# Brushless servo motor for rented robot cells

**Who needs it and why**
- A rental firm hires out small robot cells. They move every few weeks, are set up by changing crews and are cleaned hard between hires.

**Performance**
- 0.95 kW continuous at 6,300 rpm (1.44 Nm), on a 300 mm square metal plate in 40 °C air, without forced air.
- 5 Nm for one second, up to 3,500 rpm.
- Smooth turning at creep speed.
- The drive must know the shaft's position within one turn, and hear of an overheated winding.

**Supply**
- Existing drives: 325 V DC bus, 13 A peak. They read all common kinds of position feedback.

**Loads and life**
- 225 N radial at the middle of the shaft end, with 45 N axial either way.
- 10,000 hours at rated speed under those loads.

**What it fits**
- IEC 60072 mounting: 70 mm square flange, pilot 60 j6 x 2.5 mm, four M5 screws on a 75 mm circle.
- Shaft end 11 k6 x 23 mm, key 4 x 4 x 16 mm, M4 centre thread.
- Existing cables with M23 x 1 plugs, one for power and one for signals.

**Space and mass**
- Bay 80 mm wide and 155 mm deep behind the mounting face; mated cable plugs may run out of its rear.
- Nothing, mated plugs included, more than 80 mm from the shaft's axis.
- At most 2.4 kg, because the arm carries it.

**Environment and service**
- IP65.
- A broken connector is changed in 30 minutes on a bench, without work on the winding.

**Volume, cost and maker**
- 3,000 a year; works cost at most EUR 250.
- The maker is a motor builder with machining, winding, press and paint shops. Its suppliers offer forgings, moulded plastics and rubber, sheet metal, sintered parts, castings of every usual kind, profiles, springs and heat treatment.

## Design

## What the ratings ask of a 70 mm frame

At 6,300 rpm the shaft turns at 660 rad/s, so 1.44 Nm is 950 W. A core with a 35 mm bore, 37.8 mm long, must then give a mean shear in the gap of 1.44 / (π/2 x 0.035² x 0.0378) = 20 kPa, and 69 kPa at peak. The first is reasonable without a fan. The second is acceptable for one second.

The bearings stand 81.5 mm apart, and the side load hangs 25 mm ahead of the front one. The front bearing carries 225 x 106.5 / 81.5 = 294 N, the rear one 69 N.

## Layout: where each choice falls

| Choice | Taken | Rejected, and why |
|---|---|---|
| Housing | Extruded profile | A casting with 1° of draft leans 1.4 mm over 81 mm. Only 2.0 mm of wall stands behind the cooling grooves, so 0.6 mm would be left. Milling from solid cuts every groove and screw hole singly, against the cost aim. |
| End castings | Aluminium | The three weigh about 0.4 kg. In iron they add over 0.6 kg, and the motor passes 2.4 kg. |
| Position feedback | Resolver | An optical encoder's electronics usually stop near 115 °C. The housing is expected to reach 120 °C. |
| Connectors | Angled, on top, facing the rear | Barrels 31 mm long on the rear cover make 138 + 31 = 169 mm; the bay has 155. Upright ones put the cable plugs more than 80 mm from the axis. |
| Rear end | Shield and separate cover | One closed bell would hide the resolver, which must be turned to its zero with the motor complete. |

## Core, magnets and 57 turns

Eight poles and 24 slots give one slot per pole and phase. Twelve coils each span three slots, exactly one pole. The field alternates at 420 Hz, so the stator sheets are 0.35 mm thick.

Turns are set by the bus. It gives 325 / √2 = 230 V between lines. With an estimated 0.49 Nm/A, the motor generates 0.49 / √3 x 660 = 187 V; resistance and inductance raise the need to about 220 V. That is with 57 turns per coil. Sixty would need 232 V and miss the rated point.

The rotor has samarium-cobalt arcs on its surface. They cost more than neodymium but keep their resistance to demagnetising in a hot motor, and 16 arcs of 4.4 g are only 70 g. A glass band 0.3 mm thick holds them: at full speed they pull it with about 75 N over 11.4 mm², or 7 MPa. The air gap is 0.5 mm.

Cogging repeats every 15°. The rotor's two halves stand 7.5° apart, so their main pulses cancel.

## Holding the core when the housing is hot

Aluminium grows away from steel. The core is 0.10 mm larger than its seat, held to 0.015 mm either way. At the low limit the fit lasts for 0.085 / (63 x 11.5e-6) = 117 K, to 137 °C if both are equally hot. A 2 mm pin keys the core as well.

Epoxy fills both ends of the winding. It carries heat to the housing and ties down every joint against knocks.

## Shaft, bearings and seals

The front 6002 bearing is held both ways by shoulders and retaining rings, so it takes axial load in either direction. The rear 6001 slides, because the housing outgrows the shaft by 81.5 x 11.5e-6 x 100 = 0.09 mm. A 50 N wave spring follows it.

An outward pull of 45 N adds to the spring: 95 N on the front bearing. Its equivalent load is 0.56 x 294 + 1.9 x 95 = 345 N. With a 5,600 N rating that gives (5,600 / 345)³ = 4,280 million turns, or 11,300 hours.

A fluororubber lip runs on a 12 mm track. Three radial O-rings close the body joints and two face O-rings the connectors.

## Wires that come apart

Each connector is wired on the bench. Its leads end in latching plugs that pass down a 12 mm port; the largest, 10 x 4.8 mm, measures 10.7 mm across its rounded corners. Phase and sensor plugs meet sockets potted into the stator, which stand through two windows in the shield. Earth has its own M4 screw on bare metal. Loops of slack lie beside the resolver.

Three thermistors, one on a coil of each phase, are wired in series to two signal contacts.

## Pieces, materials and processes

| Piece | Material | Process | What that asks of the shape |
|---|---|---|---|
| Housing | Aluminium 6063-T6 | Extruded, bored, milled, painted | Grooves and rear screw holes run lengthwise |
| Front flange | Aluminium A356 | Gravity die cast, turned, drilled | 2° draft; the 9 mm plate is thick for a pressure die |
| Rear shield, cover | Aluminium A380 | Pressure die cast, turned, drilled, painted | Draft 0.8° and 1.5°, cored corners |
| Shaft | Steel C45 | Turned, knurled, milled, hardened at the seal, ground | Seats step down to both ends |
| Stator sheets | M270-35A | Stamped, welded, ground outside | Weld notches in the rim |
| Rotor sheets | M400-50A | Stamped | Ribs between magnets |
| Slot liners, wedges, separators | PET film faced with aramid paper, for class F | Die cut, hot formed | One thickness, 0.2 mm |
| Balancing plates | Aluminium 5052-H32 | Stamped | Plain rings |
| Resolver spacer | Stainless steel 303 | Turned | Plain sleeve |

Bearings, resolver, seals, magnets, connectors, thermistors and screws are bought.

## Assembly and service

1. Wind the stator, lace it, shrink it into the housing from the rear, pin and pot it.
2. Build the rotor with its rear bearing and the complete front flange.
3. Screw on the rear shield, then guide the rotor in from the front.
4. Lower the wired connectors' plugs through the ports; connect phases, sensors and earth.
5. Fit spacer and resolver, set the zero, clamp, and close the cover.

The shaft seal goes in last at the front, so a worn one comes out without opening the motor. To change a connector, the crew takes off the cover, unplugs its leads (the power connector's earth lug is unscrewed too) and undoes four screws, which a straight driver reaches.

## Check against the brief

| Target | Verdict |
|---|---|
| 0.95 kW at 6,300 rpm, 40 °C | To be tested; estimates are 140 W of loss and a winding at 140 °C |
| 5 Nm for 1 s to 3,500 rpm, 13 A | To be tested; estimated 11.5 A rms, up to about 4,000 rpm. That crests at 11.5 x √2 = 16 A, so the buyer has to say whether the drive's 13 A is rms; if it is a crest, a stronger drive is needed or the 5 Nm has to come down, because a winding with more turns would miss the rated point |
| Smooth at creep speed | To be tested |
| Position within one turn | Met: two-pole resolver |
| Overheating signal | Met: a thermistor on each phase |
| 325 V bus | To be tested; only about 10 V in hand at the rated point |
| 225 N and 45 N, 10,000 h | Bearing fatigue met, 11,300 h; grease and lip to be tested |
| Mounting, shaft end, M23 cables | Met at nominal sizes; the M5 heads have only 0.1 mm beside the housing if knurled, to be tried on a machine's plate. The cable plugs' axes are 27.4 mm apart: the existing plugs have to be measured, and the connectors moved apart if they touch |
| 80 mm wide, 155 mm deep | Met: just over 70 mm with the rating plate, and 138 mm |
| 80 mm from the axis | Met: about 70 mm to the connectors' upper outer edges, about 69 mm to the cable plugs |
| 2.4 kg | Met: 2.0 to 2.1 kg |
| IP65 | To be tested; every joint has a seal |
| Connector changed in 30 minutes | To be tried |
| 3,000 a year | The processes suit it; at 3,000 / 250 = 12 motors a working day, winding and assembly times have to be worked out |
| EUR 250 | Not costed; parts and labour have to be priced before release. The extruded housing, the resolver without electronics and standard bought parts serve it |

One danger I don't accept: the housing can reach 120 °C, so it carries a warning film, but a film stops no burn. Safe touch is missed: before release the motor needs a guard that keeps hands off, and the model doesn't have one. The bay leaves it just under 5 mm on each side. A plain sheet there would settle roughly midway between housing and air, at (120 + 40) / 2 = 80 °C, and bare metal that hot burns at a short touch. Its material, its openings and the way past it to the mounting screws and connectors have to be worked out. So does its hold on the heat: the winding, at 140 °C, has only 10 K left before the thermistors trip at 150 °C. The sizes, mass and temperatures above are without the guard, and have to be proved with it.

Weak spots, of which the last two stay open:
- The shaft's shoulder is only 12 mm across. A hub with a 0.5 mm chamfer sinks about 0.1 mm past it, so the seal sits 0.5 mm back.
- The connectors' M2.5 screws have only 3 mm of thread in aluminium. Rough handling will find this first. The pull from a knocked cable plug has to be worked out, and steel thread inserts added if the threads can't take it.
- An M5 mounting screw's head clears the housing by 0.2 mm if plain (8.5 mm) and by 0.1 mm if knurled (8.7 mm); a 10 mm washer doesn't fit. The tolerance of the machine's holes has to be set against that gap, and the housing's coves milled deeper at the flange if it is too small.

design.py (build123d, millimetres) builds the pieces and their assembly, and ends with product, the parts list, where each made piece names the folder of its shop programs. Its other words: bodies: what moves as one, the first standing still; joins: how the copies of a body hold; joints: a tree, each at 0 in the pose drawn; flexible: thin and springy; cables: drawn only; order: each copy with the way it comes from, and how far; show: about six seconds of the product at work; part_of: the larger machine; in_place: wound, tied or threaded where it sits; yearly: how many are made in a year; spec: the ratings, loads, sizes and flows of such a product; drives: what moves each axis. Part 1 of 2:

FILE: design.py
"""Brushless servo motor, 70 mm frame: 0.95 kW at 6,300 rpm, eight poles, resolver, two angled M23 connectors.

Pieces are built with the motor's axis on z, which points to the rear, and y up.
A station is a length behind the mounting face.
"""
import math

from build123d import *
from build123d.topology import SkipClean


# Stations
FLANGE_T = 9
HOUSING_L = 81
SHIELD_L = 31
COVER_L = 17
SHIELD_AT = FLANGE_T + HOUSING_L
COVER_AT = SHIELD_AT + SHIELD_L

# Outline of the body
FRAME = 70
LOBE_R = 6
LOBE_AT = FRAME / 2 - LOBE_R
GROOVE_PITCH, GROOVE_W, GROOVE_DEPTH, GROOVE_ROOT = 13, 2.4, 1.1, 0.4
GROOVES = [k * GROOVE_PITCH for k in range(-2, 3)]
SHORT_GROOVES = [g + GROOVE_PITCH / 2 for g in GROOVES[:-1]]
SIDES = (0, 90, 180, 270)

# Mounting face to IEC 60072: pilot 60 j6, four holes for M5 on a circle of 75
PILOT_D, PILOT_H = 60, 2.5
MOUNT_PCD, MOUNT_HOLE = 75, 5.8
FLANGE_CORNER_D, FLANGE_EDGE = 93, 0.5
FLANGE_DRAFT, SHIELD_DRAFT, COVER_DRAFT = 2, 0.8, 1.5  # the castings' sides lean to leave their dies
BODY_PCD, BODY_ANGLE = 70, 30
BODY_CBORE, BODY_CBORE_DEPTH = 8, 4.6

# Fits, threads and lead-ins
SPIGOT_PLAY, KNURL_GRIP, K_FIT, FLOAT_FIT = 0.04, 0.09, 0.006, 0.014
SHRINK = 0.1  # stator in the housing, held to 0.015 either way; 0.035 is left at rated load (housing 120 C), and it lasts to 160 C
LEAD = 0.4
PITCH = {2.5: 0.45, 3: 0.5, 4: 0.7}
CLEARANCE = {3: 3.4, 4: 4.5}
LOBE_CLEARANCE = 4.8  # coarse series, as the holes that it meets are extruded
DRILL_POINT = 140
CORD, CORD_DEPTH, CORD_GROOVE = 1.5, 1.15, 2
DOWEL_D, DOWEL_L, DOWEL_OUT, DOWEL_SLIP, DOWEL_ANGLE = 3, 10, 3, 3.3, 244
DOWEL_DEPTH, DOWEL_SLIP_DEPTH = 9, 4

# Bearings 6002 and 6001 (bore, outside, width), retaining rings DIN 471 and 472, seal DIN 3760
FRONT_BEARING, FRONT_BEARING_AT = (15, 32, 9), 9
REAR_BEARING, REAR_BEARING_AT = (12, 28, 8), 91
SHAFT_RING = (14.3, 1, 1.1)  # groove diameter, ring thickness, groove width
BORE_RING = (33.7, 1.2, 1.3)
SEAL, SEAL_AT = (12, 24, 7), 0.5  # behind the shoulder of the shaft, so that a hub stays clear of it
SPRING_ID, SPRING_OD, SPRING_T, SPRING_ROOM, SPRING_SET = 22, 27, 0.3, 1.5, 0.1

# Inside of the front flange
FRONT_BORE, FRONT_SPIGOT_L, FRONT_CORD_AT = 62, 6, 12
FRONT_HUB_END, FRONT_FLOOR = 21.5, 2.5
THROAT_D, ABUTMENT_D, ABUTMENT_STEP = 22.6, 27, 0.5
FRONT_RIB_W, FRONT_RIB_H = 3, 8

# Housing
RELIEF_L, RELIEF_R, RELIEF_AT, RELIEF_FLARE, RELIEF_ROOT = 40.5, 6, 27.6, 7, 1
LOBE_HOLE = 3.3
REAR_BORE = 64
BODY_TAP, BODY_DRILL, LOBE_TAP = 13.5, 16, 12

# Stator: 24 slots
STATOR_OD, STATOR_BORE, STACK_AT = 63, 35, 34
STATOR_T, STATOR_COUNT = 0.35, 108
STACK_L = STATOR_T * STATOR_COUNT
STACK_MID = STACK_AT + STACK_L / 2
SLOTS, TOOTH_W, SLOT_MOUTH, SLOT_SEAT, SLOT_BOTTOM = 24, 2.3, 1.5, 18.5, 28.3
SLOT_HALF = 180 / SLOTS
SLOT_CENTRE = (SLOT_BOTTOM + TOOTH_W / 2) / (1 + math.sin(math.radians(SLOT_HALF)))
SLOT_R = SLOT_BOTTOM - SLOT_CENTRE
WELD_NOTCHES, WELD_NOTCH_D = 6, 2
PIN_D, PIN_L, PIN_PLAY = 2, 6, 0.1  # a pin through the housing keys the stack, behind a tooth and under the rating plate
PIN_Y = STATOR_OD / 2 * math.sin(math.radians(2 * SLOT_HALF))

# Insulation: the liner runs to the tooth tips, and the wedge is a channel that laps inside it
PAPER_T, PAPER_BEND, CUFF, SLOT_PLAY, WEDGE_LAP = 0.2, 0.2, 2, 0.02, 2.4
LINED = 2 * SLOT_PLAY + PAPER_T

# Winding: twelve coils of 57 turns, 0.6 over the enamel, which fill 72% of a lined slot by their squares
# The end turns are pressed into two tiers of 25 mm2 (65% wire); heights are from the face of the core
COILS = 12
COIL_PITCH, COIL_SPAN = 360 / COILS, 3 * 360 / SLOTS
INNER_TIER, OUTER_TIER = (19.1, 24.6, 4.6), (25.2, 29.6, 5.7)  # inside radius, outside radius, thickness of the bundle
TIER_R = (INNER_TIER[1] + OUTER_TIER[0]) / 2
STRAIGHT, GATHER, EYE, SHOULDER_R, COIL_SETBACK = 2.3, 5, 6.3, 3.5, 0.3
INNER_CROWN, OUTER_CROWN = EYE + INNER_TIER[2], EYE + OUTER_TIER[2]
SEPARATOR_FOOT, BAND_FOOT, SEPARATOR_TOP, FLAP_GAP, FLAP_L = 0.5, GATHER + 0.1, 11.6, 0.7, {-1: 5.8, 1: 4.7}
LACING_W, LACING_T, LACING_Y = 1.2, 0.2, 6
LINK_D, LINK_LEVELS, LINK_ENDS, COIL_END = 1, (12.7, 14.1), (22.3, 27), 10  # the links wear class F sleeving
BEAD_W, BEAD_T, BEAD_L, BEAD_X, SENSED_COILS, SENSOR_LEVEL, SENSOR_RETURN = 2.6, 2, 5, 21, (5, 7, 9), 12.1, 27.5
POTTING_BORE, POTTING_H, POTTING_FRONT_STEP, POTTING_REAR_STEP = 35.2, 16.3, 12, 13.4

# Rotor: eight poles in two halves, half a slot apart against cogging
POLES, STEP_SKEW = 8, 7.5
ROTOR_T, ROTOR_COUNT = 0.5, 76
ROTOR_L = ROTOR_T * ROTOR_COUNT
CORE_OD, CORE_BORE, RIB_W, RIB_H = 28, 17, 1.2, 0.6
MAGNET_OD, MAGNET_ARC, MAGNET_L, GLUE = 33.4, 39, 18.9, 0.03
BAND_OD = 34
PLATE_OD, PLATE_T = 33, 2

# Shaft end 11 k6 x 23 to IEC 60072, key DIN 6885 A, centre thread M4 for drawing a hub on
END_D, END_L = 11, 23
KEY_W, KEY_L, KEY_AT, KEYWAY_DEPTH = 4, 16, -11, 2.5
KEYWAY_W, KEYWAY_L = KEY_W - 0.027, KEY_L + 0.2  # the middle of P9, which grips the key
END_TAP, END_DRILL, END_SINK = 10, 13, 4.6
COLLAR_D, REAR_NECK_D, SHAFT_REAR = 19, 16, 126
UNDERCUT_W, UNDERCUT_DEPTH = 1.5, 0.2
NUT_PITCH, THREAD_RELIEF_D, CENTRE_HOLE = 0.75, 8.8, 3

# Size 15 resolver with its two servo clamps
RESOLVER_OD, RESOLVER_L, RESOLVER_BORE, RESOLVER_GAP_D = 36.83, 16.1, 10, 22
RESOLVER_GROOVE_D, RESOLVER_RIM, RESOLVER_GROOVE_W = 34.4, 2.4, 2
RESOLVER_AT, RESOLVER_PILOT, RESOLVER_SEAT_D = 104, 2, 36.85
CLAMP_R, CLAMP_T = 22, 1.4
SPACER_OD, SPACER_ID, SPACER_EDGE = 15, 10.1, 0.3
SPACER_L = RESOLVER_AT - REAR_BEARING_AT - REAR_BEARING[2]
EARTH_R, EARTH_ANGLE, LUG_ANGLE, LUG_T, LUG_L, LUG_BARREL = 23.7, 33, 110, 0.8, 10.5, 3.2
WASHER = (4.3, 9, 0.5)  # DIN 137, pressed flat

# Keyed, latching plugs under the rear cover; all are pushed in from the rear
PHASE_PLUG, SENSOR_PLUG, RESOLVER_PLUG = (10, 3), (5.6, 1.6), (9.6, 1.25)  # width, pitch
SOCKET_T, SOCKET_WALL, SOCKET_DEPTH, SOCKET_KEY, PLUG_GRIP, PLUG_PLAY = 4.8, 0.6, 6, 1.2, 4, 0.05
LATCH_W, LATCH_H, LATCH_FROM, LATCH_TO = 1.2, 0.4, 1, 2.4
SOCKET_R, PHASE_ANGLE, SENSOR_ANGLE, SOCKET_FOOT, SOCKET_L = 24.9, 65, 115, 13.4, 13
RESOLVER_SOCKET_R, RESOLVER_SOCKET_ANGLE, RESOLVER_SOCKET_L = 21, 142, 7.3

# Rear shield
SHIELD_CORNER_R, TOP_STOCK = 1.5, 0.7
REAR_SPIGOT_L, REAR_CORD_AT, SPIGOT_INSIDE_R, ROOM_R, CAST_FILLET = 4.2, -1.8, 29.4, 30.9, 0.8
WEB_T, HUB_R, CLAMP_BOSS, EARTH_BOSS = 3.5, 20, 6, 8
LEDGE_W, LEDGE_AT = 12.6, 29.1  # keeps the holes of the inner connector screws blind
WINDOW_W, WINDOW_ARC, WINDOW_EDGE = 6.2, 18, 0.4
POCKET_FROM, POCKET_TO, POCKET_CUT, POCKET_DEPTH, COLUMN_D = 18.8, 31.6, 9.6, 22, 7.6
SHIELD_CBORE, SHIELD_CBORE_DEPTH = 8, 4.3
COVER_BORE, COVER_BORE_DEPTH = REAR_BORE, 4.5
PORT_D, PORT_X, PORT_TO = 12, 11.6, 23.5
BASE_TAP, BASE_DRILL, PAD_TAP, PAD_DRILL = 3.8, 4.5, 9.2, 10.7
PAD_AT = RESOLVER_AT + RESOLVER_PILOT - SHIELD_AT

# Rear cover
COVER_W = FRAME - 2 * SHIELD_L * math.tan(math.radians(SHIELD_DRAFT))
DOME_R = 100
DOME_WALL, COVER_SPIGOT_L, COVER_CORD_AT, COVER_POCKET = 3.5, 4.2, -1.8, 4
COVER_POCKET_MOUTH = [(17.5, 28.6, 1.4), (21, 26.2, 2), (31.4, 26.2, 1.5), (31.4, 31.6, 2.5), (17.5, 31.6, 1.4)]
COVER_SCREW_X, COVER_SCREW_Y, COVER_CBORE, COVER_SEAT = 28.7, 22, 6, 4.5

# Angled flange receptacles, holes on a square of 19.8; the M23 x 1 thread takes the nut of the cable's plug
PLUG_X, PLUG_AT = 13.7, 104.3
BASE_W, BASE_T, BASE_HOLES = 25.4, 3, 19.8
TOWER_W, TOWER_H, TOWER_BLEND, FLUTE_R, FLUTE_AT = 22.4, 31, 0.6, 12.4, 16.3
BARREL_H, BARREL_L, BARREL_THREAD = 18.5, 31, 23
NECK_D, RING_D, RING_FROM, RING_TO, THREAD_AT = 21.5, 24.5, 16, 22.5, 24.8
DRIVER_WAY, TOWER_BORE, NECK_BORE, MOUTH_D, MOUTH_AT, BASE_CORD_ID = 4.8, 16, 12.8, 19.6, 21, 18
INSERT_D, INSERT_L, INSERT_AT = 17, 11, 13
CHAMBER_L, CRIMP_L = 4.5, 5.5  # each crimp lies in a chamber: 4.5 of creepage and 3.4 of air to the shell at the least
CONTACT_AT = INSERT_AT + CHAMBER_L
POWER_PINS = [(5.4, 30 + 60 * k) for k in range(6)]
SIGNAL_PINS = [(5.8, 30 + 40 * k) for k in range(9)] + [(2.2, 90 + 120 * k) for k in range(3)]
POWER_CONTACT, EARTH_CONTACT, SIGNAL_CONTACT = (2, 3, 6.3), (2, 3, 7.8), (1, 1.8, 7)  # pin, crimp, pin length; earth makes first
EARTH_PIN = 5
PHASE_D, SIGNAL_D, LEAD_BEND = 1.4, 0.8, 3.1  # leads over their insulation, and the radius of their bends in diameters

# Labels
FILM_W, FILM_L, FILM_T, FILM_AT = 29.5, 50, 0.15, 10
RATING_W, RATING_L, RATING_AT = 21, 45, 40

UP = (Align.CENTER, Align.CENTER, Align.MIN)


def polar(r, angle):
    return r * math.cos(math.radians(angle)), r * math.sin(math.radians(angle))


def corners(half):
    return [(half, half), (-half, half), (-half, -half), (half, -half)]


BODY_HOLES = [polar(BODY_PCD / 2, BODY_ANGLE + a) for a in SIDES]
MOUNT_HOLES = [polar(MOUNT_PCD / 2, 45 + a) for a in SIDES]
LOBE_HOLES = corners(LOBE_AT)
DOWEL_HOLE = polar(BODY_PCD / 2, DOWEL_ANGLE)
COVER_HOLES = [(u * COVER_SCREW_X, v * COVER_SCREW_Y) for u, v in corners(1)]
CLAMP_HOLES = [(CLAMP_R, 0), (-CLAMP_R, 0)]
EARTH_HOLE = polar(EARTH_R, EARTH_ANGLE)
PORTS = [(PORT_X, PLUG_AT - SHIELD_AT), (-PORT_X, PLUG_AT - SHIELD_AT)]
BASE_SCREWS = [(x + u, PLUG_AT - SHIELD_AT + v) for x in (PLUG_X, -PLUG_X) for u, v in corners(BASE_HOLES / 2)]


def outline(points, plane=Plane.XY):
    """A closed sketch through (u, v) points; a third number rounds that corner."""
    with BuildSketch(plane) as sketch:
        with BuildLine():
            Polyline(*[p[:2] for p in points], close=True)
        make_face()
        for p in points:
            if len(p) > 2:
                fillet(sketch.vertices().sort_by_distance((*p[:2], 0))[0], p[2])
    return sketch.sketch


def half_section(points):
    """The sketch of a round feature, from (r, z) points."""
    return outline(points, Plane.XZ)


def drilled(d, depth, thread=0, thread_depth=0):
    """What a drill, and a tap after it, take out below z = 0; depth is that of the full diameter."""
    point = d / 2 / math.tan(math.radians(DRILL_POINT / 2))
    mouth = [(thread / 2, 0), (thread / 2, -thread_depth), (d / 2, -thread_depth)] if thread else [(d / 2, 0)]
    with BuildPart() as hole:
        revolve(half_section([(0, 0), *mouth, (d / 2, -depth), (0, -depth - point)]), Axis.Z)
    return hole.part


def tapped(thread, thread_depth, depth):
    return drilled(thread - PITCH[thread], depth, thread, thread_depth)


def facing_front(points, z=0):
    """Places on a face that looks toward the shaft end."""
    return [Pos(x, y, z) * Rot(180, 0, 0) for x, y in points]


def facing_rear(points, z=0):
    return [Pos(x, y, z) for x, y in points]


def spigot(bore, root, tip, cord_at):
    """The (r, z) outside of a spigot with its O-ring groove and lead-in, from root to tip."""
    r, floor, way = (bore - SPIGOT_PLAY) / 2, bore / 2 - CORD_DEPTH, math.copysign(1, tip - root)
    near, far = cord_at - way * CORD_GROOVE / 2, cord_at + way * CORD_GROOVE / 2
    return [(r, root), (r, near), (floor, near), (floor, far), (r, far), (r, tip - way * LEAD), (r - LEAD, tip)]


def groove(offset, width):
    """One V groove in the face x = width / 2, drawn on past the face."""
    x, reach = width / 2, 1 + 1 / GROOVE_DEPTH
    return [(x + 1, offset - reach * GROOVE_W / 2), (x + 1, offset + reach * GROOVE_W / 2), (x - GROOVE_DEPTH, offset, GROOVE_ROOT)]


def grooves(offsets, width, start, length, draft, sides=SIDES):
    """What the lengthwise grooves take out of a square body; they lean in with its draft."""
    way = Vector(-length * math.tan(math.radians(draft)), 0, length)
    cuts = [Solid.extrude(outline(groove(g, width), Plane.XY.offset(start)).face(), way) for g in offsets]
    return [cut.rotate(Axis.Z, side) for side in sides for cut in cuts]


# Front flange
FRONT_SEAT_END = FRONT_BEARING_AT + FRONT_BEARING[2]
PILOT = [(PILOT_D / 2 - LEAD, -PILOT_H), (PILOT_D / 2, LEAD - PILOT_H), (PILOT_D / 2, 0)]
FRONT_SPIGOT = spigot(FRONT_BORE, FLANGE_T, FLANGE_T + FRONT_SPIGOT_L, FRONT_CORD_AT)
FRONT_RECESS = [(27.8, FLANGE_T + FRONT_SPIGOT_L), (27.2, FRONT_FLOOR, 1.5), (19.9, FRONT_FLOOR, 1.5), (19.2, FRONT_HUB_END)]
SEAL_SEAT = [(SEAL[1] / 2 + LEAD, -PILOT_H), (SEAL[1] / 2, LEAD - PILOT_H), (SEAL[1] / 2, SEAL_AT + SEAL[2]), (THROAT_D / 2, SEAL_AT + SEAL[2])]
FRONT_SEAT = [(FRONT_BEARING[1] / 2 + LEAD, FRONT_HUB_END), (FRONT_BEARING[1] / 2, FRONT_HUB_END - LEAD), (FRONT_BEARING[1] / 2, FRONT_BEARING_AT),
              (ABUTMENT_D / 2, FRONT_BEARING_AT), (ABUTMENT_D / 2, FRONT_BEARING_AT - ABUTMENT_STEP), (THROAT_D / 2, FRONT_BEARING_AT - ABUTMENT_STEP)]


def flange_plate():
    with BuildPart() as plate:
        with BuildSketch():
            Rectangle(FRAME, FRAME)
            Circle(FLANGE_CORNER_D / 2, mode=Mode.INTERSECT)
        extrude(amount=FLANGE_T, taper=FLANGE_DRAFT)
        chamfer(plate.edges().group_by(Axis.Z)[-1], FLANGE_EDGE)
    return plate.part


def flange_ribs():
    with BuildPart() as ribs:
        with BuildSketch(Plane.XY.offset(FRONT_FLOOR - 1)):
            with PolarLocations(23.5, 4, 45):
                Rectangle(11, FRONT_RIB_W)
        extrude(amount=FRONT_RIB_H - FRONT_FLOOR + 1, taper=3)
    return ribs.part


def make_front_flange():
    with BuildPart() as flange:
        add(flange_plate())
        revolve(half_section([(0, -PILOT_H), *PILOT, *FRONT_SPIGOT, FRONT_RECESS[0], FRONT_RECESS[-1], (0, FRONT_HUB_END)]), Axis.Z)
        revolve(half_section([*FRONT_RECESS, (FRONT_RECESS[0][0], FRONT_HUB_END)]), Axis.Z, mode=Mode.SUBTRACT)
        add(flange_ribs())
        revolve(half_section([(0, -PILOT_H), *SEAL_SEAT, *FRONT_SEAT[::-1], (0, FRONT_HUB_END)]), Axis.Z, mode=Mode.SUBTRACT)
        with Locations((0, 0, FRONT_SEAT_END)):
            Cylinder(BORE_RING[0] / 2, BORE_RING[2], align=UP, mode=Mode.SUBTRACT)
        with Locations(*facing_front(MOUNT_HOLES)):
            Hole(MOUNT_HOLE / 2, FLANGE_T)
        with Locations(*facing_front(BODY_HOLES)):
            CounterBoreHole(CLEARANCE[4] / 2, BODY_CBORE / 2, BODY_CBORE_DEPTH, FLANGE_T)
        with Locations(*facing_rear([DOWEL_HOLE], FLANGE_T)):
            add(drilled(DOWEL_SLIP, DOWEL_SLIP_DEPTH), mode=Mode.SUBTRACT)
    return flange.part


# Housing, from its front face
SEAT_FROM = STACK_AT - FLANGE_T
SEAT_TO = SEAT_FROM + STACK_L
PIN_HOLE = (FRAME / 2, PIN_Y, STACK_MID - FLANGE_T)
HOUSING_BORE = [(REAR_BORE / 2 + LEAD, HOUSING_L), (REAR_BORE / 2, HOUSING_L - 1), (REAR_BORE / 2, SEAT_TO + 1), (STATOR_OD / 2, SEAT_TO),
                (STATOR_OD / 2, SEAT_FROM), (FRONT_BORE / 2, SEAT_FROM), (FRONT_BORE / 2, 1), (FRONT_BORE / 2 + LEAD, 0)]


def relief_path(radius, reach=FRAME / 2 + 3):
    """A cove of that radius and its two flared flanks: start, both ends of the arc, end."""
    x, y = (RELIEF_AT + v for v in polar(radius, 180 - RELIEF_FLARE))
    out = x + (reach - y) * math.tan(math.radians(RELIEF_FLARE))
    return [(out, reach), (x, y), (y, x), (reach, out)]


def housing_profile():
    """The section of the extrusion, less its bore."""
    with BuildSketch() as profile:
        RectangleRounded(FRAME, FRAME, LOBE_R)
        add([outline(groove(g, FRAME)).rotate(Axis.Z, side) for side in SIDES for g in GROOVES], mode=Mode.SUBTRACT)
        with Locations(*LOBE_HOLES):
            Circle(LOBE_HOLE / 2, mode=Mode.SUBTRACT)
    return profile.face()


def make_housing():
    start, arc_from, arc_to, end = relief_path(RELIEF_R)
    with BuildPart() as relief:
        with BuildSketch():
            with BuildLine():
                Polyline(arc_to, end, (end[0], start[1]), start, arc_from)
                RadiusArc(arc_from, arc_to, -RELIEF_R)
            make_face()
        extrude(amount=RELIEF_L)
        fillet(relief.edges().group_by(Axis.Z)[-1].filter_by(lambda e: max(e.center().X, e.center().Y) < end[0] - 1), RELIEF_ROOT)
    with BuildPart() as housing:
        extrude(housing_profile(), HOUSING_L, dir=(0, 0, 1))
        revolve(half_section([(0, HOUSING_L), *HOUSING_BORE, (0, 0)]), Axis.Z, mode=Mode.SUBTRACT)
        with PolarLocations(0, 4):
            add(relief.part, mode=Mode.SUBTRACT)
        with Locations(*facing_front(BODY_HOLES)):
            add(tapped(4, BODY_TAP, BODY_DRILL), mode=Mode.SUBTRACT)
        with Locations(*facing_rear(LOBE_HOLES, HOUSING_L)):
            Hole(4 / 2, LOBE_TAP)
        with Locations(*facing_front([DOWEL_HOLE]), *facing_rear([DOWEL_HOLE], HOUSING_L)):
            add(drilled(DOWEL_D - 0.2, DOWEL_DEPTH, DOWEL_D, DOWEL_DEPTH - 1), mode=Mode.SUBTRACT)
        with Locations(Pos(PIN_HOLE) * Rot(0, 90, 0)):
            Hole(PIN_D / 2, PIN_L)
    return housing.part


# Rear shield, from its joint with the housing
REAR_SPIGOT = spigot(REAR_BORE, 0, -REAR_SPIGOT_L, REAR_CORD_AT)
REAR_SEAT_END = REAR_BEARING_AT + REAR_BEARING[2] + SPRING_ROOM - SHIELD_AT
REAR_SEAT_R = (REAR_BEARING[1] + FLOAT_FIT) / 2  # G6, so that the bearing follows its spring in the cold too
REAR_SEAT = [(REAR_SEAT_R + LEAD, 0), (REAR_SEAT_R, LEAD), (REAR_SEAT_R, REAR_SEAT_END), (RESOLVER_GAP_D / 2, REAR_SEAT_END)]
RESOLVER_SEAT = [(RESOLVER_SEAT_D / 2 + 0.3, PAD_AT), (RESOLVER_SEAT_D / 2, PAD_AT - 0.3), (RESOLVER_SEAT_D / 2, PAD_AT - RESOLVER_PILOT), (RESOLVER_GAP_D / 2, PAD_AT - RESOLVER_PILOT)]
COVER_SEAT_BORE = [(COVER_BORE / 2 + LEAD, SHIELD_L), (COVER_BORE / 2, SHIELD_L - 0.7), (COVER_BORE / 2, SHIELD_L - COVER_BORE_DEPTH)]


def shield_casting(stock=0.0):
    """The rear shield as it leaves the die, less its seats; stock stands on the faces that are turned."""
    half, front, rear, top = FRAME / 2, -REAR_SPIGOT_L - 1, SHIELD_L + 1, PAD_AT + stock
    with BuildPart() as room:
        revolve(half_section([(0, rear), (ROOM_R + 0.7, rear), (ROOM_R, WEB_T), (HUB_R + 0.5, WEB_T), (HUB_R, top), (0, top)]), Axis.Z)
        for angles, width, end in (((0, 180), CLAMP_BOSS, CLAMP_R), ((EARTH_ANGLE,), EARTH_BOSS, EARTH_R)):
            for angle in angles:
                for z, draft in ((WEB_T - 0.5, 0.8), (top, 0)):
                    with BuildSketch(Plane.XY.offset(z).rotated((0, 0, angle))):
                        SlotCenterPoint((end - 6, 0), (end, 0), width + draft)
                loft(ruled=True, mode=Mode.SUBTRACT)
        with BuildSketch(Plane.XY.offset(WEB_T - 0.5)):
            with Locations((0, LEDGE_AT - 0.6)):
                RectangleRounded(LEDGE_W + 1.2, 8, 2, align=(Align.CENTER, Align.MIN))
        extrude(amount=SHIELD_L - COVER_BORE_DEPTH + stock - WEB_T + 0.5, taper=1.5, mode=Mode.SUBTRACT)
        floor = room.faces().sort_by(Axis.Z)[0].edges()
        boss_roots = [e for e in room.edges() if WEB_T + 1 < e.center().Z < top - 1 and math.hypot(e.center().X, e.center().Y) < HUB_R + 1 and e.geom_type != GeomType.LINE]
        fillet([*floor, *boss_roots], CAST_FILLET)
    with BuildPart() as pocket:
        a, b, c, e, rib = POCKET_FROM, POCKET_TO, POCKET_FROM + POCKET_CUT, LOBE_AT - COLUMN_D / 2, 1.8
        mouth = outline([(a, c, 1.6), ((a + c - rib) / 2, (a + c + rib) / 2, 1.6), (e, e + rib, 1.6), (e, b, 1.6), (a, b, 1.6)], Plane.XY.offset(-stock))
        loft([mouth, offset(mouth, -0.6, mode=Mode.PRIVATE).moved(Pos(0, 0, POCKET_DEPTH + stock))], ruled=True)
        fillet(pocket.edges().group_by(Axis.Z)[-1], CAST_FILLET)
    with BuildPart() as window:
        track, r = SOCKET_R, WINDOW_W / 2
        side = [(r + WINDOW_EDGE - 0.1, 0), (r - 0.1, WINDOW_EDGE), (r, WEB_T - WINDOW_EDGE), (r + WINDOW_EDGE, WEB_T), (r + WINDOW_EDGE + 0.05, WEB_T + 1)]
        revolve(half_section([*((track + u, z) for u, z in side), *((track - u, z) for u, z in side[::-1])]), Axis.Z, WINDOW_ARC)
        with BuildPart(mode=Mode.PRIVATE) as window_end:
            revolve(half_section([(0, 0), *side, (0, WEB_T + 1)]), Axis.Z)
        with PolarLocations(track, 2, 0, WINDOW_ARC, endpoint=True):
            add(window_end.part)
    with BuildPart() as casting:
        section = [(half, half + TOP_STOCK, SHIELD_CORNER_R), (-half, half + TOP_STOCK, SHIELD_CORNER_R), (-half, -half, LOBE_R), (half, -half, LOBE_R)]
        extrude(outline(section, Plane.XY.offset(-stock)), SHIELD_L + 2 * stock, taper=SHIELD_DRAFT)
        add(grooves(GROOVES, FRAME, -stock, SHIELD_L + 2, SHIELD_DRAFT, (0, 180, 270)), mode=Mode.SUBTRACT)
        with Locations((0, 0, -REAR_SPIGOT_L - stock)):
            Cone(REAR_BORE / 2 + stock, REAR_BORE / 2 + stock + 0.2, REAR_SPIGOT_L + 0.1, align=UP)
        revolve(half_section([(0, front), (SPIGOT_INSIDE_R, front), (SPIGOT_INSIDE_R - 0.4, 0, 1), (0, 0)]), Axis.Z, mode=Mode.SUBTRACT)
        add(room.part, mode=Mode.SUBTRACT)
        with Locations(*[Rot(0, 0, angle - WINDOW_ARC / 2) for angle in (PHASE_ANGLE, SENSOR_ANGLE)]):  # for the stator's sockets; both edges are broken
            add(window.part, mode=Mode.SUBTRACT)
        with PolarLocations(0, 4):  # the corners are cored out, outside the seal; a ribbed column stays for the shield screw to clamp through
            add([pocket.part, pocket.part.mirror(Plane.YZ)], mode=Mode.SUBTRACT)
    return casting.part


def make_rear_shield():
    with BuildPart() as shield:
        add(shield_casting())
        split(bisect_by=Plane.XZ.offset(-FRAME / 2), keep=Keep.TOP)
        revolve(half_section([*REAR_SPIGOT, (FRAME / 2, -REAR_SPIGOT_L), (FRAME / 2, 0)]), Axis.Z, mode=Mode.SUBTRACT)
        revolve(half_section([(0, 0), *REAR_SEAT, *RESOLVER_SEAT[::-1], (0, PAD_AT)]), Axis.Z, mode=Mode.SUBTRACT)
        revolve(half_section([(0, SHIELD_L), *COVER_SEAT_BORE, (0, SHIELD_L - COVER_BORE_DEPTH)]), Axis.Z, mode=Mode.SUBTRACT)
        with Locations(*facing_rear(LOBE_HOLES, SHIELD_L)):
            CounterBoreHole(LOBE_CLEARANCE / 2, SHIELD_CBORE / 2, SHIELD_CBORE_DEPTH, SHIELD_L)
        with Locations(*facing_rear(COVER_HOLES, SHIELD_L)):
            Hole(3 / 2, SHIELD_L - POCKET_DEPTH)
        for places, thread in ((CLAMP_HOLES, 3), ([EARTH_HOLE], 4)):
            with Locations(*facing_rear(places, PAD_AT)):
                add(tapped(thread, PAD_TAP, PAD_DRILL), mode=Mode.SUBTRACT)
        with Locations(*facing_front([DOWEL_HOLE])):
            add(drilled(DOWEL_SLIP, DOWEL_SLIP_DEPTH), mode=Mode.SUBTRACT)
        with Locations(*[Pos(x, FRAME / 2, z) * Rot(-90, 0, 0) for x, z in PORTS]):
            Hole(PORT_D / 2, FRAME / 2 - PORT_TO)
        with Locations(*[Pos(x, FRAME / 2, z) * Rot(-90, 0, 0) for x, z in BASE_SCREWS]):
            add(tapped(2.5, BASE_TAP, BASE_DRILL), mode=Mode.SUBTRACT)
    return shield.part


# Rear cover, from its joint with the shield
COVER_SPIGOT = spigot(COVER_BORE, 0, -COVER_SPIGOT_L, COVER_CORD_AT)
DOME_CENTRE = COVER_L - DOME_R


def cover_casting(stock=0.0):
    """The rear cover as it leaves the die; stock stands on the faces that are turned."""
    with BuildPart() as room:
        with Locations((0, 0, -COVER_SPIGOT_L - 1)):
            Cone(SPIGOT_INSIDE_R, SPIGOT_INSIDE_R - 1, COVER_L + 2, align=UP)
        with Locations((0, 0, DOME_CENTRE)):
            Sphere(DOME_R - DOME_WALL, rotation=(90, 0, 0), mode=Mode.INTERSECT)
        fillet(room.edges().filter_by(GeomType.CIRCLE).group_by(Axis.Z)[1], 2)
    with BuildPart() as pocket:
        mouth = outline(COVER_POCKET_MOUTH, Plane.XY.offset(-stock))
        loft([mouth, offset(mouth, -0.4, mode=Mode.PRIVATE).moved(Pos(0, 0, COVER_POCKET + stock))], ruled=True)
        fillet(pocket.edges().group_by(Axis.Z)[-1], CAST_FILLET)
    with BuildPart() as casting:
        with BuildSketch(Plane.XY.offset(-stock)):
            RectangleRounded(COVER_W, COVER_W, LOBE_R)
        extrude(amount=COVER_L + 1, taper=COVER_DRAFT)
        add(grooves(GROOVES + SHORT_GROOVES, COVER_W, -stock, COVER_L, COVER_DRAFT), mode=Mode.SUBTRACT)
        with Locations((0, 0, DOME_CENTRE)):
            Sphere(DOME_R, rotation=(90, 0, 0), mode=Mode.INTERSECT)
        for y in GROOVES + SHORT_GROOVES:  # the grooves run on across the dome as cooling fins
            across = Plane((0, 0, DOME_CENTRE), x_dir=(0, 0, 1), z_dir=(-1, 0, 0))
            fin_gap = outline(groove(y, 2 * math.sqrt(DOME_R**2 - y**2) + 0.2), across).rotate(Axis((0, 0, DOME_CENTRE), (0, 1, 0)), -30)
            revolve(fin_gap, Axis((0, 0, DOME_CENTRE), (0, 1, 0)), 60, mode=Mode.SUBTRACT)
        with Locations((0, 0, -COVER_SPIGOT_L - stock)):
            Cone(COVER_BORE / 2 + stock, COVER_BORE / 2 + stock + 0.2, COVER_SPIGOT_L + 0.1, align=UP)
        add(room.part, mode=Mode.SUBTRACT)
        with PolarLocations(0, 2):  # the corners are cored out, outside the seal
            add([pocket.part, pocket.part.mirror(Plane.YZ)], mode=Mode.SUBTRACT)
    return casting.part


def make_rear_cover():
    with BuildPart() as cover:
        add(cover_casting())
        revolve(half_section([*COVER_SPIGOT, (FRAME / 2, -COVER_SPIGOT_L), (FRAME / 2, 0)]), Axis.Z, mode=Mode.SUBTRACT)
        with Locations(*facing_rear(COVER_HOLES, COVER_L)):
            CounterBoreHole(CLEARANCE[3] / 2, COVER_CBORE / 2, COVER_L - COVER_SEAT, COVER_L)
    return cover.part


# Shaft, from the mounting face
END_R, SEAL_R, FRONT_R, REAR_R = (END_D + K_FIT) / 2, SEAL[0] / 2, (FRONT_BEARING[0] + K_FIT) / 2, (REAR_BEARING[0] + K_FIT) / 2
KNURL_R, RESOLVER_R = (CORE_BORE + KNURL_GRIP) / 2, (RESOLVER_BORE - 0.01) / 2
KNURL_FROM, KNURL_TO = STACK_AT - PLATE_T, STACK_AT + ROTOR_L + PLATE_T
FRONT_SEAT_FROM, REAR_SEAT_TO = 6.3, REAR_BEARING_AT + REAR_BEARING[2] - 0.2
THREAD_FROM = RESOLVER_AT + RESOLVER_L - 0.3
SHAFT_FRONT_HALF = [(END_R - 0.5, -END_L), (END_R, 0.5 - END_L), (END_R, 0), (SEAL_R - 0.1, 0), (SEAL_R, 0.4), (SEAL_R, FRONT_SEAT_FROM),
                    (FRONT_R - 0.3, FRONT_SEAT_FROM), (FRONT_R, FRONT_SEAT_FROM + 0.5), (FRONT_R, FRONT_SEAT_END),
                    (COLLAR_D / 2 - 0.3, FRONT_SEAT_END), (COLLAR_D / 2, FRONT_SEAT_END + 0.3), (COLLAR_D / 2, KNURL_FROM)]
SHAFT_REAR_HALF = [(RESOLVER_R - 0.6, SHAFT_REAR), (RESOLVER_R, SHAFT_REAR - 0.6), (RESOLVER_R, REAR_SEAT_TO), (REAR_R - 0.3, REAR_SEAT_TO),
                   (REAR_R, REAR_SEAT_TO - 0.5), (REAR_R, REAR_BEARING_AT), (REAR_NECK_D / 2 - 0.3, REAR_BEARING_AT), (REAR_NECK_D / 2, REAR_BEARING_AT - 0.3),
                   (REAR_NECK_D / 2, KNURL_TO + 1.5), (KNURL_R, KNURL_TO + 0.3), (KNURL_R, KNURL_FROM)]
SHAFT_GROOVES = [(END_D - 2 * UNDERCUT_DEPTH, -UNDERCUT_W, 0),  # diameter, from, to
                 (SHAFT_RING[0], FRONT_BEARING_AT - SHAFT_RING[2], FRONT_BEARING_AT),
                 (FRONT_BEARING[0] - 2 * UNDERCUT_DEPTH, FRONT_SEAT_END - UNDERCUT_W, FRONT_SEAT_END),
                 (REAR_BEARING[0] - 2 * UNDERCUT_DEPTH, REAR_BEARING_AT, REAR_BEARING_AT + UNDERCUT_W),
                 (THREAD_RELIEF_D, THREAD_FROM - UNDERCUT_W, THREAD_FROM)]


def make_shaft():
    with BuildPart() as shaft:
        revolve(half_section([(0, -END_L), *SHAFT_FRONT_HALF, *SHAFT_REAR_HALF[::-1], (0, SHAFT_REAR)]), Axis.Z)
        for d, a, b in SHAFT_GROOVES:
            revolve(half_section([(d / 2, a), (COLLAR_D, a), (COLLAR_D, b), (d / 2, b)]), Axis.Z, mode=Mode.SUBTRACT)
        with Locations(*facing_front([(0, 0)], -END_L)):
            add(tapped(4, END_TAP, END_DRILL), mode=Mode.SUBTRACT)
        for z, d, way in ((-END_L, END_SINK, 1), (SHAFT_REAR, CENTRE_HOLE, -1)):
            revolve(half_section([(0, z), (d / 2, z), (0, z + way * d / 2 / math.tan(math.radians(30)))]), Axis.Z, mode=Mode.SUBTRACT)
        with BuildSketch(Plane.XZ.offset(KEYWAY_DEPTH - END_D / 2)):
            with Locations((0, KEY_AT)):
                SlotOverall(KEYWAY_L, KEYWAY_W, rotation=90)
        extrude(amount=-KEY_W, mode=Mode.SUBTRACT)
    return shaft.part


def make_key():
    with BuildPart() as key:
        with BuildSketch(Plane.XZ):
            SlotOverall(KEY_L, KEY_W, rotation=90)
        extrude(amount=-KEY_W)
        chamfer(key.edges().group_by(Axis.Y)[0] + key.edges().group_by(Axis.Y)[-1], 0.2)
    return key.part


# Stator
SLOT_ANGLES = [SLOT_HALF + 2 * SLOT_HALF * k for k in range(SLOTS)]
NOTCH_HOLES = [polar(STATOR_OD / 2, 360 / WELD_NOTCHES * (k + 0.5)) for k in range(WELD_NOTCHES)]
PIN_NOTCH = [(x, PIN_Y + way * (PIN_D + PIN_PLAY) / 2) for x, way in ((FRAME / 2 - PIN_L, 1), (FRAME / 2 - PIN_L, -1), (STATOR_OD / 2, -1), (STATOR_OD / 2, 1))]
CORE_FACES = [Rot(180, 0, 0) * Pos(0, 0, STACK_L / 2), Pos(0, 0, STACK_L / 2)]
FRONT_LACING_TOP, REAR_LACING_TOP = LINK_LEVELS[1] + LINK_D / 2 + SLOT_PLAY, INNER_CROWN + BEAD_T + SLOT_PLAY


def slot_points(inset, start):
    """A slot on the x axis, inset from the iron: the flank's foot at x = start, its head, and the bottom."""
    r = SLOT_R - inset
    u, v = polar(r, 90 + SLOT_HALF)
    return (start, v - (SLOT_CENTRE + u - start) * math.tan(math.radians(SLOT_HALF))), (SLOT_CENTRE + u, v), (SLOT_CENTRE + r, 0)


def slot_shape(inset, start):
    (x0, y0), (x1, y1), bottom = slot_points(inset, start)
    with BuildSketch() as slot:
        with BuildLine():
            Polyline((x1, y1), (x0, y0), (x0, -y0), (x1, -y1))
            ThreePointArc((x1, -y1), bottom, (x1, y1))
        make_face()
    return slot.face()


def make_stator_lamination():
    slot = slot_shape(0, SLOT_SEAT)
    with BuildPart() as lamination:
        with BuildSketch():
            Circle((STATOR_OD + SHRINK) / 2)
            Circle(STATOR_BORE / 2, mode=Mode.SUBTRACT)
            with PolarLocations(0, SLOTS, SLOT_HALF):
                add(slot, mode=Mode.SUBTRACT)
            with PolarLocations(SLOT_SEAT, SLOTS, SLOT_HALF):
                Rectangle(3, SLOT_MOUTH, mode=Mode.SUBTRACT)
            with Locations(*NOTCH_HOLES):
                Circle(WELD_NOTCH_D / 2, mode=Mode.SUBTRACT)
            add(outline(PIN_NOTCH), mode=Mode.SUBTRACT)
        extrude(amount=STATOR_T)
    return lamination.part


def make_slot_liner():
    with BuildPart() as liner:
        extrude(slot_shape(SLOT_PLAY, SLOT_SEAT + SLOT_PLAY), STACK_L / 2 + CUFF, both=True)
        extrude(slot_shape(SLOT_PLAY + PAPER_T, SLOT_SEAT - 1), STACK_L / 2 + CUFF, both=True, mode=Mode.SUBTRACT)
    return liner.part


def channel(inset, bend, end):
    """The part of a slot from its seat to x = end, inset from the liner."""
    (x0, y0), (x1, y1) = (slot_points(LINED + inset, x)[0] for x in (SLOT_SEAT + SLOT_PLAY + inset, end))
    return outline([(x1, y1), (x0, y0, bend), (x0, -y0, bend), (x1, -y1)] if bend else [(x1, y1), (x0, y0), (x0, -y0), (x1, -y1)])


def wedge_section():
    with BuildSketch() as section:
        add(channel(0, PAPER_BEND + PAPER_T, SLOT_SEAT + WEDGE_LAP))
        add(channel(PAPER_T, PAPER_BEND, SLOT_BOTTOM), mode=Mode.SUBTRACT)
    return section.face()


def make_slot_wedge():
    with BuildPart() as wedge:
        extrude(wedge_section(), STACK_L / 2 + CUFF, both=True)
    return wedge.part


def beside(r, setback):
    """The angle, at radius r, of a line that runs beside the tooth at which a coil ends."""
    return COIL_PITCH - math.degrees(math.asin(setback / r))


def sector(r_in, r_out, setback, width=None):
    """A part of a ring, from the teeth at both ends of a coil less setback; or only a leg of that width at one end."""
    (a, b), (c, d) = ((beside(r, setback), beside(r, setback + width) if width else -beside(r, setback)) for r in (r_in, r_out))
    with BuildSketch() as sketch:
        with BuildLine():
            Line(polar(r_out, c), polar(r_in, a))
            ThreePointArc(polar(r_in, a), polar(r_in, (a + b) / 2), polar(r_in, b))
            Line(polar(r_in, b), polar(r_out, d))
            ThreePointArc(polar(r_out, d), polar(r_out, (c + d) / 2), polar(r_out, c))
        make_face()
    return sketch.face()


def end_turn(tier, section, play=0.0):
    """One end of a coil, from the core's face at z = 0: it leaves two slots, gathers into its tier and arches between them."""
    r_in, r_out, thick, setback = tier[0] - play, tier[1] + play, tier[2] + 2 * play, COIL_SETBACK - play
    section = section.rotate(Axis.Z, COIL_SPAN / 2)
    with BuildPart() as leg:
        if play:  # its room in the resin begins at the core, round the cuffs
            extrude(section, STRAIGHT, dir=(0, 0, 1))
        loft([section.moved(Pos(0, 0, STRAIGHT)), sector(r_in, r_out, setback, thick).moved(Pos(0, 0, GATHER))], ruled=True)
    with BuildPart() as turn:
        extrude(sector(r_in, r_out, setback).moved(Pos(0, 0, GATHER)), EYE - play + thick - GATHER, dir=(0, 0, 1))
        fillet(turn.edges().group_by(Axis.Z)[-1].filter_by(GeomType.LINE), SHOULDER_R + play)
        extrude(sector(r_in - 1, r_out + 1, setback + thick), EYE - play, dir=(0, 0, 1), mode=Mode.SUBTRACT)
        add([leg.part, leg.part.mirror(Plane.XZ)])
    return turn.part


def make_coil(tier):
    section = slot_shape(LINED, SLOT_SEAT + LINED)
    with BuildPart() as side:
        extrude(section, STACK_L / 2 + STRAIGHT, both=True)
        extrude(channel(-SLOT_PLAY, 0, SLOT_SEAT + WEDGE_LAP + SLOT_PLAY), STACK_L / 2 + STRAIGHT, both=True, mode=Mode.SUBTRACT)
        extrude(channel(PAPER_T + SLOT_PLAY, PAPER_BEND, SLOT_SEAT + WEDGE_LAP + 1), STACK_L / 2 + STRAIGHT, both=True)
    with BuildPart() as coil:
        with Locations(Rot(0, 0, -COIL_SPAN / 2), Rot(0, 0, COIL_SPAN / 2)):
            add(side.part)
        with Locations(*CORE_FACES):
            add(end_turn(tier, section))
    return coil.part


def make_inner_coil():
    return make_coil(INNER_TIER)


def make_outer_coil():
    return make_coil(OUTER_TIER)


def make_separator(way):
    """Phase paper for one end turn: a band between the tiers, with a flap down to the core at each end. way: -1 the inner tier, 1 the outer."""
    with BuildPart() as separator:
        with BuildSketch(Plane.XY.offset(SEPARATOR_FOOT)):
            for inset, bend, mode in ((0, PAPER_BEND + PAPER_T, Mode.ADD), (PAPER_T, PAPER_BEND, Mode.SUBTRACT)):
                r, tip = TIER_R + way * (SLOT_PLAY + inset), TIER_R + way * (FLAP_L[way] + inset)
                face = sector(*sorted((r, tip)), SLOT_PLAY + inset)
                add(face.fillet_2d(bend, [v for v in face.vertices() if abs(math.hypot(v.X, v.Y) - r) < SLOT_PLAY]), mode=mode)
        extrude(amount=SEPARATOR_TOP - SEPARATOR_FOOT)
        revolve(tube_section(2 * (TIER_R - FLAP_GAP), 2 * (TIER_R + FLAP_GAP), BAND_FOOT), Axis.Z, mode=Mode.SUBTRACT)
    return separator.part


def make_inner_separator():
    return make_separator(-1)


def make_outer_separator():
    return make_separator(1)


def make_lacing(top, play=0.0):
    """Twelve stitches through the eyes of the coils, over the crowns and all that lies on them up to top; the tape runs on round the outside."""
    r_in, r_out = INNER_TIER[0] - SLOT_PLAY, OUTER_TIER[1] + SLOT_PLAY
    bundle = outline([(r_in, EYE - 0.1), (TIER_R, GATHER), (r_out, EYE - 0.1), (r_out, OUTER_CROWN + 0.1), (r_out - 1.5, top), (r_in + (top - INNER_CROWN) * 0.7, top), (r_in, INNER_CROWN + 0.1)])
    with BuildPart() as lacing:
        with BuildSketch(Plane.XZ):
            add(offset(bundle, LACING_T + play, kind=Kind.INTERSECTION, mode=Mode.PRIVATE))
            add(offset(bundle, -3 * play, kind=Kind.INTERSECTION, mode=Mode.PRIVATE) if play else bundle, mode=Mode.SUBTRACT)
        revolve(axis=Axis.Z)
        with BuildSketch():
            with PolarLocations(TIER_R, COILS // 2):
                with Locations((0, LACING_Y), (0, -LACING_Y)):
                    Rectangle(18, LACING_W + 2 * play)
        extrude(amount=POTTING_H, mode=Mode.INTERSECT)
        revolve(tube_section(2 * (r_out - 3 * play), 2 * (r_out + LACING_T + play), LACING_W + 2 * play).moved(Pos(0, 0, EYE + 1 - play)), Axis.Z)
    return lacing.part


def make_front_lacing():
    return make_lacing(FRONT_LACING_TOP)


def make_rear_lacing():
    return make_lacing(REAR_LACING_TOP)


def make_thermistor(play=0.0):
    """A bead in its sleeve, which lies along y on z = 0."""
    with BuildPart() as bead:
        with BuildSketch(Plane.XZ):
            with Locations((0, BEAD_T / 2)):
                RectangleRounded(BEAD_W + 2 * play, BEAD_T + 2 * play, 0.6)
        extrude(amount=BEAD_L / 2 + play, both=True)
    return bead.part


# The winding's connections, from the middle of the stack. Links and star point lie on the front end turns; phase leads and sensors on the rear ones.
def on_front(r, angle, height):
    return (*polar(r, angle), -STACK_L / 2 - height)


def on_rear(r, angle, height):
    return (*polar(r, angle), STACK_L / 2 + height)


def crown(coil):
    """The radius at which a wire leaves that coil, and the height of its crown."""
    return (LINK_ENDS[0], INNER_CROWN) if coil % 2 else (LINK_ENDS[1], OUTER_CROWN)


def link(coil):
    """To the next coil of the same phase. Links that cross lie on different levels."""
    (r0, h0), (r1, h1), level = crown(coil), crown(coil + 3), LINK_LEVELS[1 - coil % 2]
    first, last = COIL_PITCH * coil + COIL_END, COIL_PITCH * (coil + 3) - COIL_END
    return [on_front(r0, first, h0), on_front(r0, first + COIL_END, level), on_front(TIER_R, (first + last) / 2, level), on_front(r1, last - COIL_END, level), on_front(r1, last, h1)]


def to_star(coil, r, level):
    """From the last coil of a phase, along radius r, to the star point on coil 0."""
    first = COIL_PITCH * (coil - COILS) + COIL_END
    return [on_front(r, first, crown(coil)[1]), *(on_front(r, a, level) for a in range(round(first) + COIL_END, 0, 15)), on_front(LINK_ENDS[1], COIL_END + 5, OUTER_CROWN + LINK_D / 2)]


def socket_tail(angle, across, along, height=0.5):
    """A point on the potted foot of a socket."""
    return tuple((Rot(0, 0, angle) * Pos(SOCKET_R + across, along, STACK_L / 2 + SOCKET_FOOT + height)).position)


def bead_end(k, way):
    return tuple((BEAD_PLACES[k] * Pos(0, way * BEAD_L / 2, SENSOR_LEVEL - INNER_CROWN)).position)


def sensor_run(r, first, last, level=SENSOR_LEVEL):
    steps = math.ceil(abs(last - first) / 20)
    return [on_rear(r, first + (last - first) * k / steps, level) for k in range(steps + 1)]


BEAD_PLACES = [Rot(0, 0, COIL_PITCH * (coil - 1)) * Pos(BEAD_X, LACING_Y, STACK_L / 2 + INNER_CROWN) for coil in SENSED_COILS]
STATOR_SOCKETS = [Rot(0, 0, angle) * Pos(SOCKET_R, 0, STACK_L / 2 + SOCKET_FOOT) for angle in (PHASE_ANGLE, SENSOR_ANGLE)]
WINDING_LEADS = [
    [on_rear(LINK_ENDS[0], PHASE_ANGLE - 16, INNER_CROWN), socket_tail(PHASE_ANGLE, -1, -PHASE_PLUG[0] / 2, 1)],
    [on_rear(LINK_ENDS[1], PHASE_ANGLE - 3, OUTER_CROWN), socket_tail(PHASE_ANGLE, 1, 0, 0)],
    [on_rear(LINK_ENDS[0], PHASE_ANGLE + 23, INNER_CROWN), socket_tail(PHASE_ANGLE, -1, PHASE_PLUG[0] / 2, 1)],
    *[link(coil) for coil in range(1, COILS - 2)],
    to_star(COILS - 2, OUTER_TIER[1] - 1, LINK_LEVELS[0]),
    to_star(COILS - 1, LINK_ENDS[0], LINK_LEVELS[0])]

SENSOR_LEADS = [
    [socket_tail(SENSOR_ANGLE, -1, SENSOR_PLUG[0] / 2), bead_end(0, -1)],
    *[[bead_end(k, 1), *sensor_run(LINK_ENDS[0], COIL_PITCH * coil + 3, COIL_PITCH * coil + 28), bead_end(k + 1, -1)] for k, coil in enumerate(SENSED_COILS[:-1])],
    [bead_end(-1, 1), *(on_rear(r, COIL_PITCH * SENSED_COILS[-1] + a, OUTER_CROWN + 0.5) for r, a in ((BEAD_X, 2), (SENSOR_RETURN, 2))),
     *sensor_run(SENSOR_RETURN, COIL_PITCH * SENSED_COILS[-1] - 12, SENSOR_ANGLE + 15, OUTER_CROWN + 0.5), socket_tail(SENSOR_ANGLE, 1.2, SENSOR_PLUG[0] / 2)]]


def lead_room(d, way):
    """What a lead takes out of the resin."""
    with BuildPart() as room:
        with BuildLine() as path:
            FilletPolyline(*way, radius=LEAD_BEND * d) if len(way) > 2 else Line(*way)
        with BuildSketch(Plane(way[0], z_dir=Vector(way[1]) - Vector(way[0]))):
            Circle(d / 2 + GLUE)
        sweep(path=path.wire())
    return room.part


def separator_room(play):
    """What the separators of one end take out of the resin."""
    thick = 2 * (SLOT_PLAY + PAPER_T + play)
    with BuildPart() as room:
        revolve(tube_section(2 * TIER_R - thick, 2 * TIER_R + thick, SEPARATOR_TOP - BAND_FOOT + 2 * play).moved(Pos(0, 0, BAND_FOOT - play)), Axis.Z)
        with BuildSketch(Plane.XY.offset(SEPARATOR_FOOT - play)):
            for way, first in ((-1, 0), (1, COIL_PITCH)):
                with PolarLocations(TIER_R + way * FLAP_L[way] / 2, COILS // 2, first):
                    Rectangle(FLAP_L[way] + play, thick)
        extrude(amount=SEPARATOR_TOP - SEPARATOR_FOOT + 2 * play)
    return room.part


def make_potting():
    """Resin over both end turns and all their connections, joined through the mouths of the slots. It steps back from the flange's hub and the shield's spigot."""
    r, front, rear = POTTING_BORE / 2, FRONT_BORE / 2 - GLUE, REAR_BORE / 2 - GLUE
    hub, spigot_r = FRONT_RECESS[-1][0], SPIGOT_INSIDE_R - 0.6
    front_cap = [(r, 0), (front, 0), (front, POTTING_H), (hub + 1.5, POTTING_H), (hub + 0.3, POTTING_FRONT_STEP), (r + 1, POTTING_FRONT_STEP), (r, POTTING_FRONT_STEP - 1)]
    rear_cap = [(r, 0), (STATOR_OD / 2 - GLUE, 0), (rear, 1), (rear, POTTING_REAR_STEP), (spigot_r, POTTING_REAR_STEP), (spigot_r - 0.3, POTTING_H), (r, POTTING_H)]
    turns = [end_turn(tier, slot_shape(0, SLOT_SEAT), 0.1) for tier in (OUTER_TIER, INNER_TIER)]
    bedded = [[turns[k % 2].rotate(Axis.Z, COIL_PITCH * k) for k in range(COILS)], separator_room(0.05)]
    lacings = [make_lacing(top, 0.05) for top in (FRONT_LACING_TOP, REAR_LACING_TOP)]
    leads = [lead_room(d, way) for d, ways in ((LINK_D, WINDING_LEADS), (SIGNAL_D, SENSOR_LEADS)) for way in ways]
    with SkipClean(), BuildPart() as potting:
        with BuildSketch():
            with PolarLocations(r + 0.05, SLOTS, SLOT_HALF):
                Rectangle(SLOT_SEAT - r - 0.1, SLOT_MOUTH - 2 * GLUE, align=(Align.MIN, Align.CENTER))
        extrude(amount=STACK_L / 2, both=True)
        for face, cap, lacing in zip(CORE_FACES, (front_cap, rear_cap), lacings):
            with BuildPart(mode=Mode.PRIVATE) as end:
                revolve(half_section(cap), Axis.Z)
                for room in (*bedded, lacing):
                    add(room, mode=Mode.SUBTRACT)
            add(end.part.moved(face))
        with Locations(*BEAD_PLACES):
            add(make_thermistor(GLUE), mode=Mode.SUBTRACT)
        for place, (width, _) in zip(STATOR_SOCKETS, (PHASE_PLUG, SENSOR_PLUG)):
            with Locations(place * Pos(0, 0, -GLUE)):
                Box(SOCKET_T + 2 * GLUE, width + 2 * GLUE, SOCKET_L, align=UP, mode=Mode.SUBTRACT)
        add(leads, mode=Mode.SUBTRACT)
    return potting.part


# Rotor
def make_rotor_lamination():
    with BuildPart() as lamination:
        with BuildSketch():
            Circle(CORE_OD / 2)
            with PolarLocations(CORE_OD / 2, POLES, 180 / POLES):
                Rectangle(2 * RIB_H, RIB_W)
            Circle(CORE_BORE / 2, mode=Mode.SUBTRACT)
        extrude(amount=ROTOR_T)
    return lamination.part


def tube_section(bore, outside, length, edge=0.0):
    a, b = bore / 2, outside / 2
    if not edge:
        return half_section([(a, 0), (b, 0), (b, length), (a, length)])
    return half_section([(a, edge), (a + edge, 0), (b - edge, 0), (b, edge), (b, length - edge), (b - edge, length), (a + edge, length), (a, length - edge)])


def make_magnet():
    with BuildPart() as magnet:
        revolve(tube_section(CORE_OD + 2 * GLUE, MAGNET_OD - 2 * GLUE, MAGNET_L).rotate(Axis.Z, -MAGNET_ARC / 2), Axis.Z, MAGNET_ARC)
    return magnet.part


def make_rotor_band():
    with BuildPart() as band:
        revolve(tube_section(MAGNET_OD, BAND_OD, ROTOR_L), Axis.Z)
    return band.part


def make_balancing_plate():
    with BuildPart() as plate:
        Cylinder(PLATE_OD / 2, PLATE_T, align=UP)
        Hole(CORE_BORE / 2)
    return plate.part


def make_resolver_spacer():
    with BuildPart() as spacer:
        revolve(tube_section(SPACER_ID, SPACER_OD, SPACER_L, SPACER_EDGE), Axis.Z)
    return spacer.part


# Bought parts
def make_inner_ring(bore, outside, width):
    with BuildPart() as ring:
        revolve(tube_section(bore, bore + 0.32 * (outside - bore), width, 0.3), Axis.Z)
        with Locations((0, 0, width / 2)):
            Torus((bore + outside) / 4, 0.14 * (outside - bore) + 0.03, mode=Mode.SUBTRACT)
    return ring.part


def make_outer_ring(bore, outside, width):
    """The outer ring with both seals, and the row of balls that runs in the inner ring's groove."""
    a, b, c = bore / 2 + 0.18 * (outside - bore), outside / 2 - 0.11 * (outside - bore), outside / 2
    with BuildPart() as ring:
        revolve(half_section([(a, 0.3), (b, 0.3), (b, 0), (c - 0.3, 0), (c, 0.3), (c, width - 0.3), (c - 0.3, width), (b, width), (b, width - 0.3), (a, width - 0.3)]), Axis.Z)
        with Locations((0, 0, width / 2)):
            Torus((bore + outside) / 4, 0.14 * (outside - bore))
    return ring.part


def make_shaft_ring():
    r = SHAFT_RING[0] / 2
    with BuildPart() as ring:
        with BuildSketch():
            with Locations((0, -0.5)):
                Circle(r + 1.7)
            with Locations((2.7, r + 1.3), (-2.7, r + 1.3)):
                Circle(1.9)
                Circle(0.85, mode=Mode.SUBTRACT)
            Circle(r, mode=Mode.SUBTRACT)
            Rectangle(1.8, 2 * r, align=(Align.CENTER, Align.MIN), mode=Mode.SUBTRACT)
        extrude(amount=SHAFT_RING[1])
    return ring.part


def make_bore_ring():
    r = BORE_RING[0] / 2
    with BuildPart() as ring:
        with BuildSketch():
            Circle(r)
            with Locations((0, 0.7)):
                Circle(r - 2.5, mode=Mode.SUBTRACT)
            with Locations(polar(r - 2.8, 68), polar(r - 2.8, 112)):
                Circle(2.5)
                Circle(1.25, mode=Mode.SUBTRACT)
            Rectangle(6, 2 * r, align=(Align.CENTER, Align.MIN), mode=Mode.SUBTRACT)
        extrude(amount=BORE_RING[1])
    return ring.part


def make_shaft_seal():
    """Closed side out; the lip is drawn as moulded, 0.2 under the shaft's radius."""
    a, b, h = SEAL[0] / 2, SEAL[1] / 2, SEAL[2]
    with BuildPart() as seal:
        revolve(half_section([(a + 0.4, 0), (b - 0.3, 0), (b, 0.3), (b, h - 0.5), (b - 0.2, h), (b - 1.5, h), (b - 1.5, 1.5), (a + 1.6, 1.5), (a + 1.3, 3), (a + 2, 3.6),
                              (a + 2, 5), (a + 0.6, 5), (a - 0.2, 4.2), (a + 0.5, 2.5), (a + 0.1, 0.9)]), Axis.Z)
    return seal.part
